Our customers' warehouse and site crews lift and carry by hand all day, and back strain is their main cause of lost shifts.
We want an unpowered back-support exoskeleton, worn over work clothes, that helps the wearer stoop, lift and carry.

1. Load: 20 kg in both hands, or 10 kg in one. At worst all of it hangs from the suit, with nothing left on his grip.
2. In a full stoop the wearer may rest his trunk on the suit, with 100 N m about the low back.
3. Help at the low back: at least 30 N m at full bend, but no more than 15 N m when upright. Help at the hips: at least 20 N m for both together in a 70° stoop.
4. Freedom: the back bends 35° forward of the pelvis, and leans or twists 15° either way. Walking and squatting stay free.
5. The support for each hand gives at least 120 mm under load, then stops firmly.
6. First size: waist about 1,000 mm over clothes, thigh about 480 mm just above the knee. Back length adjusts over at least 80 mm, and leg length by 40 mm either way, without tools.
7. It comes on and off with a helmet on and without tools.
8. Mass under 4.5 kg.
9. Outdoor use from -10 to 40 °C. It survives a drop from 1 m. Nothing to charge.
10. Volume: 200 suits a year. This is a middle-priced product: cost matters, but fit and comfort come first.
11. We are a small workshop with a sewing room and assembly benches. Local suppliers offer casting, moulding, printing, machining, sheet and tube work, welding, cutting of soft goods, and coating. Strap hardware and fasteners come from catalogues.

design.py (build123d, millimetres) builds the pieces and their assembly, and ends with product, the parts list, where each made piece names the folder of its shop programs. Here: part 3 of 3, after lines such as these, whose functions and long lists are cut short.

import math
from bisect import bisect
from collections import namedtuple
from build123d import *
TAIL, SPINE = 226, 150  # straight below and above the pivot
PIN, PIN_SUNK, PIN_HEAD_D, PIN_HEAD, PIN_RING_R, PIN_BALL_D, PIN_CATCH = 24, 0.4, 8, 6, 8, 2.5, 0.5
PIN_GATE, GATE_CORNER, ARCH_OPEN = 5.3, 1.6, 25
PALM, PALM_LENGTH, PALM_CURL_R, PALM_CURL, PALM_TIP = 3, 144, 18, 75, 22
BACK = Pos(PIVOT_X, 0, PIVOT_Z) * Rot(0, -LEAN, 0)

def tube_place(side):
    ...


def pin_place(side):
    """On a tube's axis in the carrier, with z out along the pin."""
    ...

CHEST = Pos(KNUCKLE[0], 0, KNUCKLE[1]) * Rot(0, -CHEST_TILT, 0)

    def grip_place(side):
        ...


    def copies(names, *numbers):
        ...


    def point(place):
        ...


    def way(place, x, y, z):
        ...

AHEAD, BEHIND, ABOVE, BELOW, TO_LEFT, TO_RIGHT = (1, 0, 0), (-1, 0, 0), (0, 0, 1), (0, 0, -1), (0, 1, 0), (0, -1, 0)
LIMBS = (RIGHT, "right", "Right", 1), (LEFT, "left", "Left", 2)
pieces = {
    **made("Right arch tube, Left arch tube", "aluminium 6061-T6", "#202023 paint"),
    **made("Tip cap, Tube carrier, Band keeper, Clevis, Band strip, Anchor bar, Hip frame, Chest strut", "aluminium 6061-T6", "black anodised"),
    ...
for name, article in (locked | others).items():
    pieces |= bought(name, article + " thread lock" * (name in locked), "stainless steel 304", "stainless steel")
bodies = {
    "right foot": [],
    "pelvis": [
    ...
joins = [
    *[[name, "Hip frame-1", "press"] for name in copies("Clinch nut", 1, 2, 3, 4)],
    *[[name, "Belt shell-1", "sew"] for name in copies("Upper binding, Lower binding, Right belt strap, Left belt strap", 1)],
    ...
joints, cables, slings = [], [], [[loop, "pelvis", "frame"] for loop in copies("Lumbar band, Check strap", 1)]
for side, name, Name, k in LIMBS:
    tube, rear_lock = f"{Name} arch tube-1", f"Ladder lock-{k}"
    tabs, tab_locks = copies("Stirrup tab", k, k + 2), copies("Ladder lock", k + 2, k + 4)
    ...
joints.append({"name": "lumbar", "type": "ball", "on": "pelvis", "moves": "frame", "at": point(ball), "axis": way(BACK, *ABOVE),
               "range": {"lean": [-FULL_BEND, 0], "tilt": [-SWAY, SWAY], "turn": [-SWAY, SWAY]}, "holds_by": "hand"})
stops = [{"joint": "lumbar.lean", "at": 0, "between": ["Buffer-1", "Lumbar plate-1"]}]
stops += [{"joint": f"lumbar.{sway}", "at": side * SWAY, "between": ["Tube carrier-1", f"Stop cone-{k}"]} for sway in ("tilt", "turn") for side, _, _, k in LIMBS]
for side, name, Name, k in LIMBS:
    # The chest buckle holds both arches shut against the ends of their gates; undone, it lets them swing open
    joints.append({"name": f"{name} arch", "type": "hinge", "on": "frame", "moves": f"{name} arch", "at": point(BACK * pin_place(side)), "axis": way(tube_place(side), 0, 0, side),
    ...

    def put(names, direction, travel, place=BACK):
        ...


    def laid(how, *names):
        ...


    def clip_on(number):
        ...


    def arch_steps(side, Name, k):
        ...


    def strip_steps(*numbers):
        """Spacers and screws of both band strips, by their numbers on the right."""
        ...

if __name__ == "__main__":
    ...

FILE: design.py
    # What is "tied" in place is sewn, glued or laid on; belt, cover, pads, cords and cuffs are sewn up as units beforehand
    order = [
        {"group": "bearing", "steps": [{"put": ["Bearing ring-1", "Bearing ball-1"]}]},
        {"group": "pivot", "steps": [
            {"put": ["Tube carrier-1"]}, put(["@bearing"], TO_LEFT, 25), put(["Snap ring-1"], TO_LEFT, 15), put(["Buffer-1"], AHEAD, 15),
            *[put([f"Stop cone-{k}"], (0, side, 0), 10) for side, _, _, k in LIMBS],
            put(["Clevis-1"], AHEAD, 30), put(["Pivot bolt-1"], TO_RIGHT, 45), put(["Pivot nut-1"], TO_LEFT, 15),
        ]},
        *[arch_steps(side, Name, k) for side, _, Name, k in LIMBS],
        # Both loops are box-stitched beforehand. The strips go through the slack check strap, and take their four upper screws;
        # a puller hook draws the lumbar band over their free lower ends with 120 N, and the last two spacers shut it in
        {"group": "back", "steps": [
            {"put": ["Lumbar plate-1"]},
            *[step for side, _, _, k in LIMBS for step in (put([f"Anchor bar-{k}"], (0, side, 0), 20), put([f"Ear screw-{k}"], (0, -side, 0), 25))],
            put(["@pivot"], BEHIND, 80), put(copies("Clevis screw", 1, 2), AHEAD, 25),
            put(["Check strap-1"], BEHIND, 50), put(copies("Band strip", 1, 2), BELOW, 85), *strip_steps(3, 5),
            put(["Lumbar band-1"], BELOW, 45), *strip_steps(1), put(["Band keeper-1"], BEHIND, 20), put(copies("Keeper screw", 1, 2), BEHIND, 30),
        ]},
        {"put": ["Hip frame-1"]}, put(copies("Clinch nut", 1, 2, 3, 4), AHEAD, 5),
        *laid("tied", *copies("Belt shell, Belt core, Belt lining, Upper binding, Lower binding", 1)),
        put(copies("Plate washer", 1, 2, 3, 4), BEHIND, 10), put(["@back"], BEHIND, 30), put(copies("Plate screw", 1, 2, 3, 4), BEHIND, 20),
        *[step for side, _, Name, k in LIMBS for step in (put([f"@{Name} arch"], ABOVE, TAIL + 10, tube_place(side)), put([f"Locating pin-{k}"], ABOVE, PIN + 2, BACK * pin_place(side)))],
        *laid("tied", *copies("Cushion tape", 1, 2), *copies("Cushion back, Cushion foam", 1), *copies("Cushion rib", 1, 2), *copies("Cushion cover, Cushion binding", 1)),
        put(copies("Belt buckle socket, Belt buckle plug", 1), AHEAD, 20), put(copies("Belt slider", 1, 2), AHEAD, 30), *laid("threaded", *copies("Right belt strap, Left belt strap", 1)),
        put(copies("Chest buckle socket, Chest buckle plug", 1), AHEAD, 20),
    ]
    for side, name, Name, k in LIMBS:
        out = (0, side, 0)
        order += [
            *[put([part], out, 60) for part in copies("Pouch wall, Spool, Bar washer, Bar screw", k)],
            put([f"Ladder lock-{k}"], BEHIND, 20), *laid("threaded", *copies("Hip band, Pull tab, Band sleeve", k)), *laid("tied", *copies("Pouch tape", k, k + 2), f"Pouch-{k}"),
            *laid("tied", *copies("Tube loop", k, k + 2, k + 4), *copies("Shoulder strap, Shoulder foam, Pad cover", k)),
            *laid("tied", *copies("Chest tape, Chest panel, Chest foam", k), f"Chest panel-{k + 2}", f"Chest binding-{k}"), *laid("threaded", f"{Name} chest strap-1"),
            clip_on(k), put([f"Cord cleat-{k}"], AHEAD, 20), *laid("threaded", *copies("Cord strap, Shock cord, Cord sleeve", k)),
            put([f"Hand loop-{k}"], out, 20), *laid("tied", *copies("Cord tab, Palm pad, Hand band, Finger band", k)),
            put([f"D-ring-{k}"], BEHIND, 20), clip_on(k + 2), put(copies("Cuff loop", k, k + 2), out, 20), *laid("threaded", *copies("Rear strap, Ring tab, Thigh strap, Calf strap", k)),
            *laid("tied", *copies("Thigh cuff, Thigh pad, Calf cuff, Calf pad, Knee link", k)),
            put(copies("Ladder lock", k + 2, k + 4), BEHIND, 20), *laid("threaded", *copies("Stirrup tab", k, k + 2), f"Stirrup-{k}"), *laid("tied", f"Sole pad-{k}"),
        ]
    order += laid("tied", *copies("Flap, Block top, Top binding", 1))

    def posture(seconds, bend=0, side_bend=0, twist=0, **limbs):
        both = {f"{name} {joint}": limbs.get(joint, 0) for joint in ("ankle", "knee", "hip", "arch", "swing", "stretch", "wrist") for name in ("right", "left")}
        return {"move": {**both, "lumbar.lean": -bend, "lumbar.tilt": side_bend, "lumbar.turn": twist}, "seconds": seconds}

    product = {
        "name": "passive back-support exoskeleton",
        "yearly": 200,
        "pieces": pieces,
        "bodies": bodies,
        "joins": joins,
        "joints": joints,
        "slings": slings,
        "bends": [
            *[[f"Band sleeve-{k}", f"Ladder lock-{k}"] for k in (1, 2)],
            *[[f"Rear strap-{k}", lock] for k in (1, 2) for lock in copies("Ladder lock", k + 2, k + 4)],
            *[["Flap-1", name] for name in (*copies("Right arch tube, Left arch tube, Tube carrier, Band keeper, Buffer", 1), *copies("Tail plug, Keeper screw", 1, 2))],
        ],
        "stops": stops,
        "cables": cables,
        "order": order,
        "show": [
            posture(1.2, ankle=6, knee=18, hip=42, bend=24, swing=28, wrist=22),
            posture(0.8, ankle=8, knee=24, hip=58, bend=32, swing=48, wrist=22, stretch=90),
            posture(1.4, stretch=40),
            posture(0.9, bend=16, side_bend=8, twist=12, swing=14, stretch=40),
            posture(0.8),
            posture(0.7, arch=ARCH_OPEN),
            posture(0.6),
        ],
        # A 20 kg load, all of it on the grips at worst
        "tools": [{"on": f"Palm pad-{k}", "at": point(grip_place(side) * Pos(0, 0, -PALM_LENGTH)), "payload_kg": 10} for side, _, _, k in LIMBS],
        # The wearer may also rest his trunk on the chest pads, with 100 N m against the check strap
        "carries": [
            {"on": copies("Eye screw", 1, 2), "newtons": 200}, {"on": ["Eye screw-1"], "newtons": 100},
            {"on": copies("Chest plate", 1, 2), "newtons": 550, "way": way(BACK * CHEST, *AHEAD)},
        ],
        "stands": False,
        "part_of": "wearer",
        "mounted": ["Sole pad-1"],  # the wearer stands on it, and carries the rest on hips and shoulders
        "spec": {"grams": 4030, "use": "worn, outdoor", "celsius": [-10, 40], "drop_mm": 1000},
    }
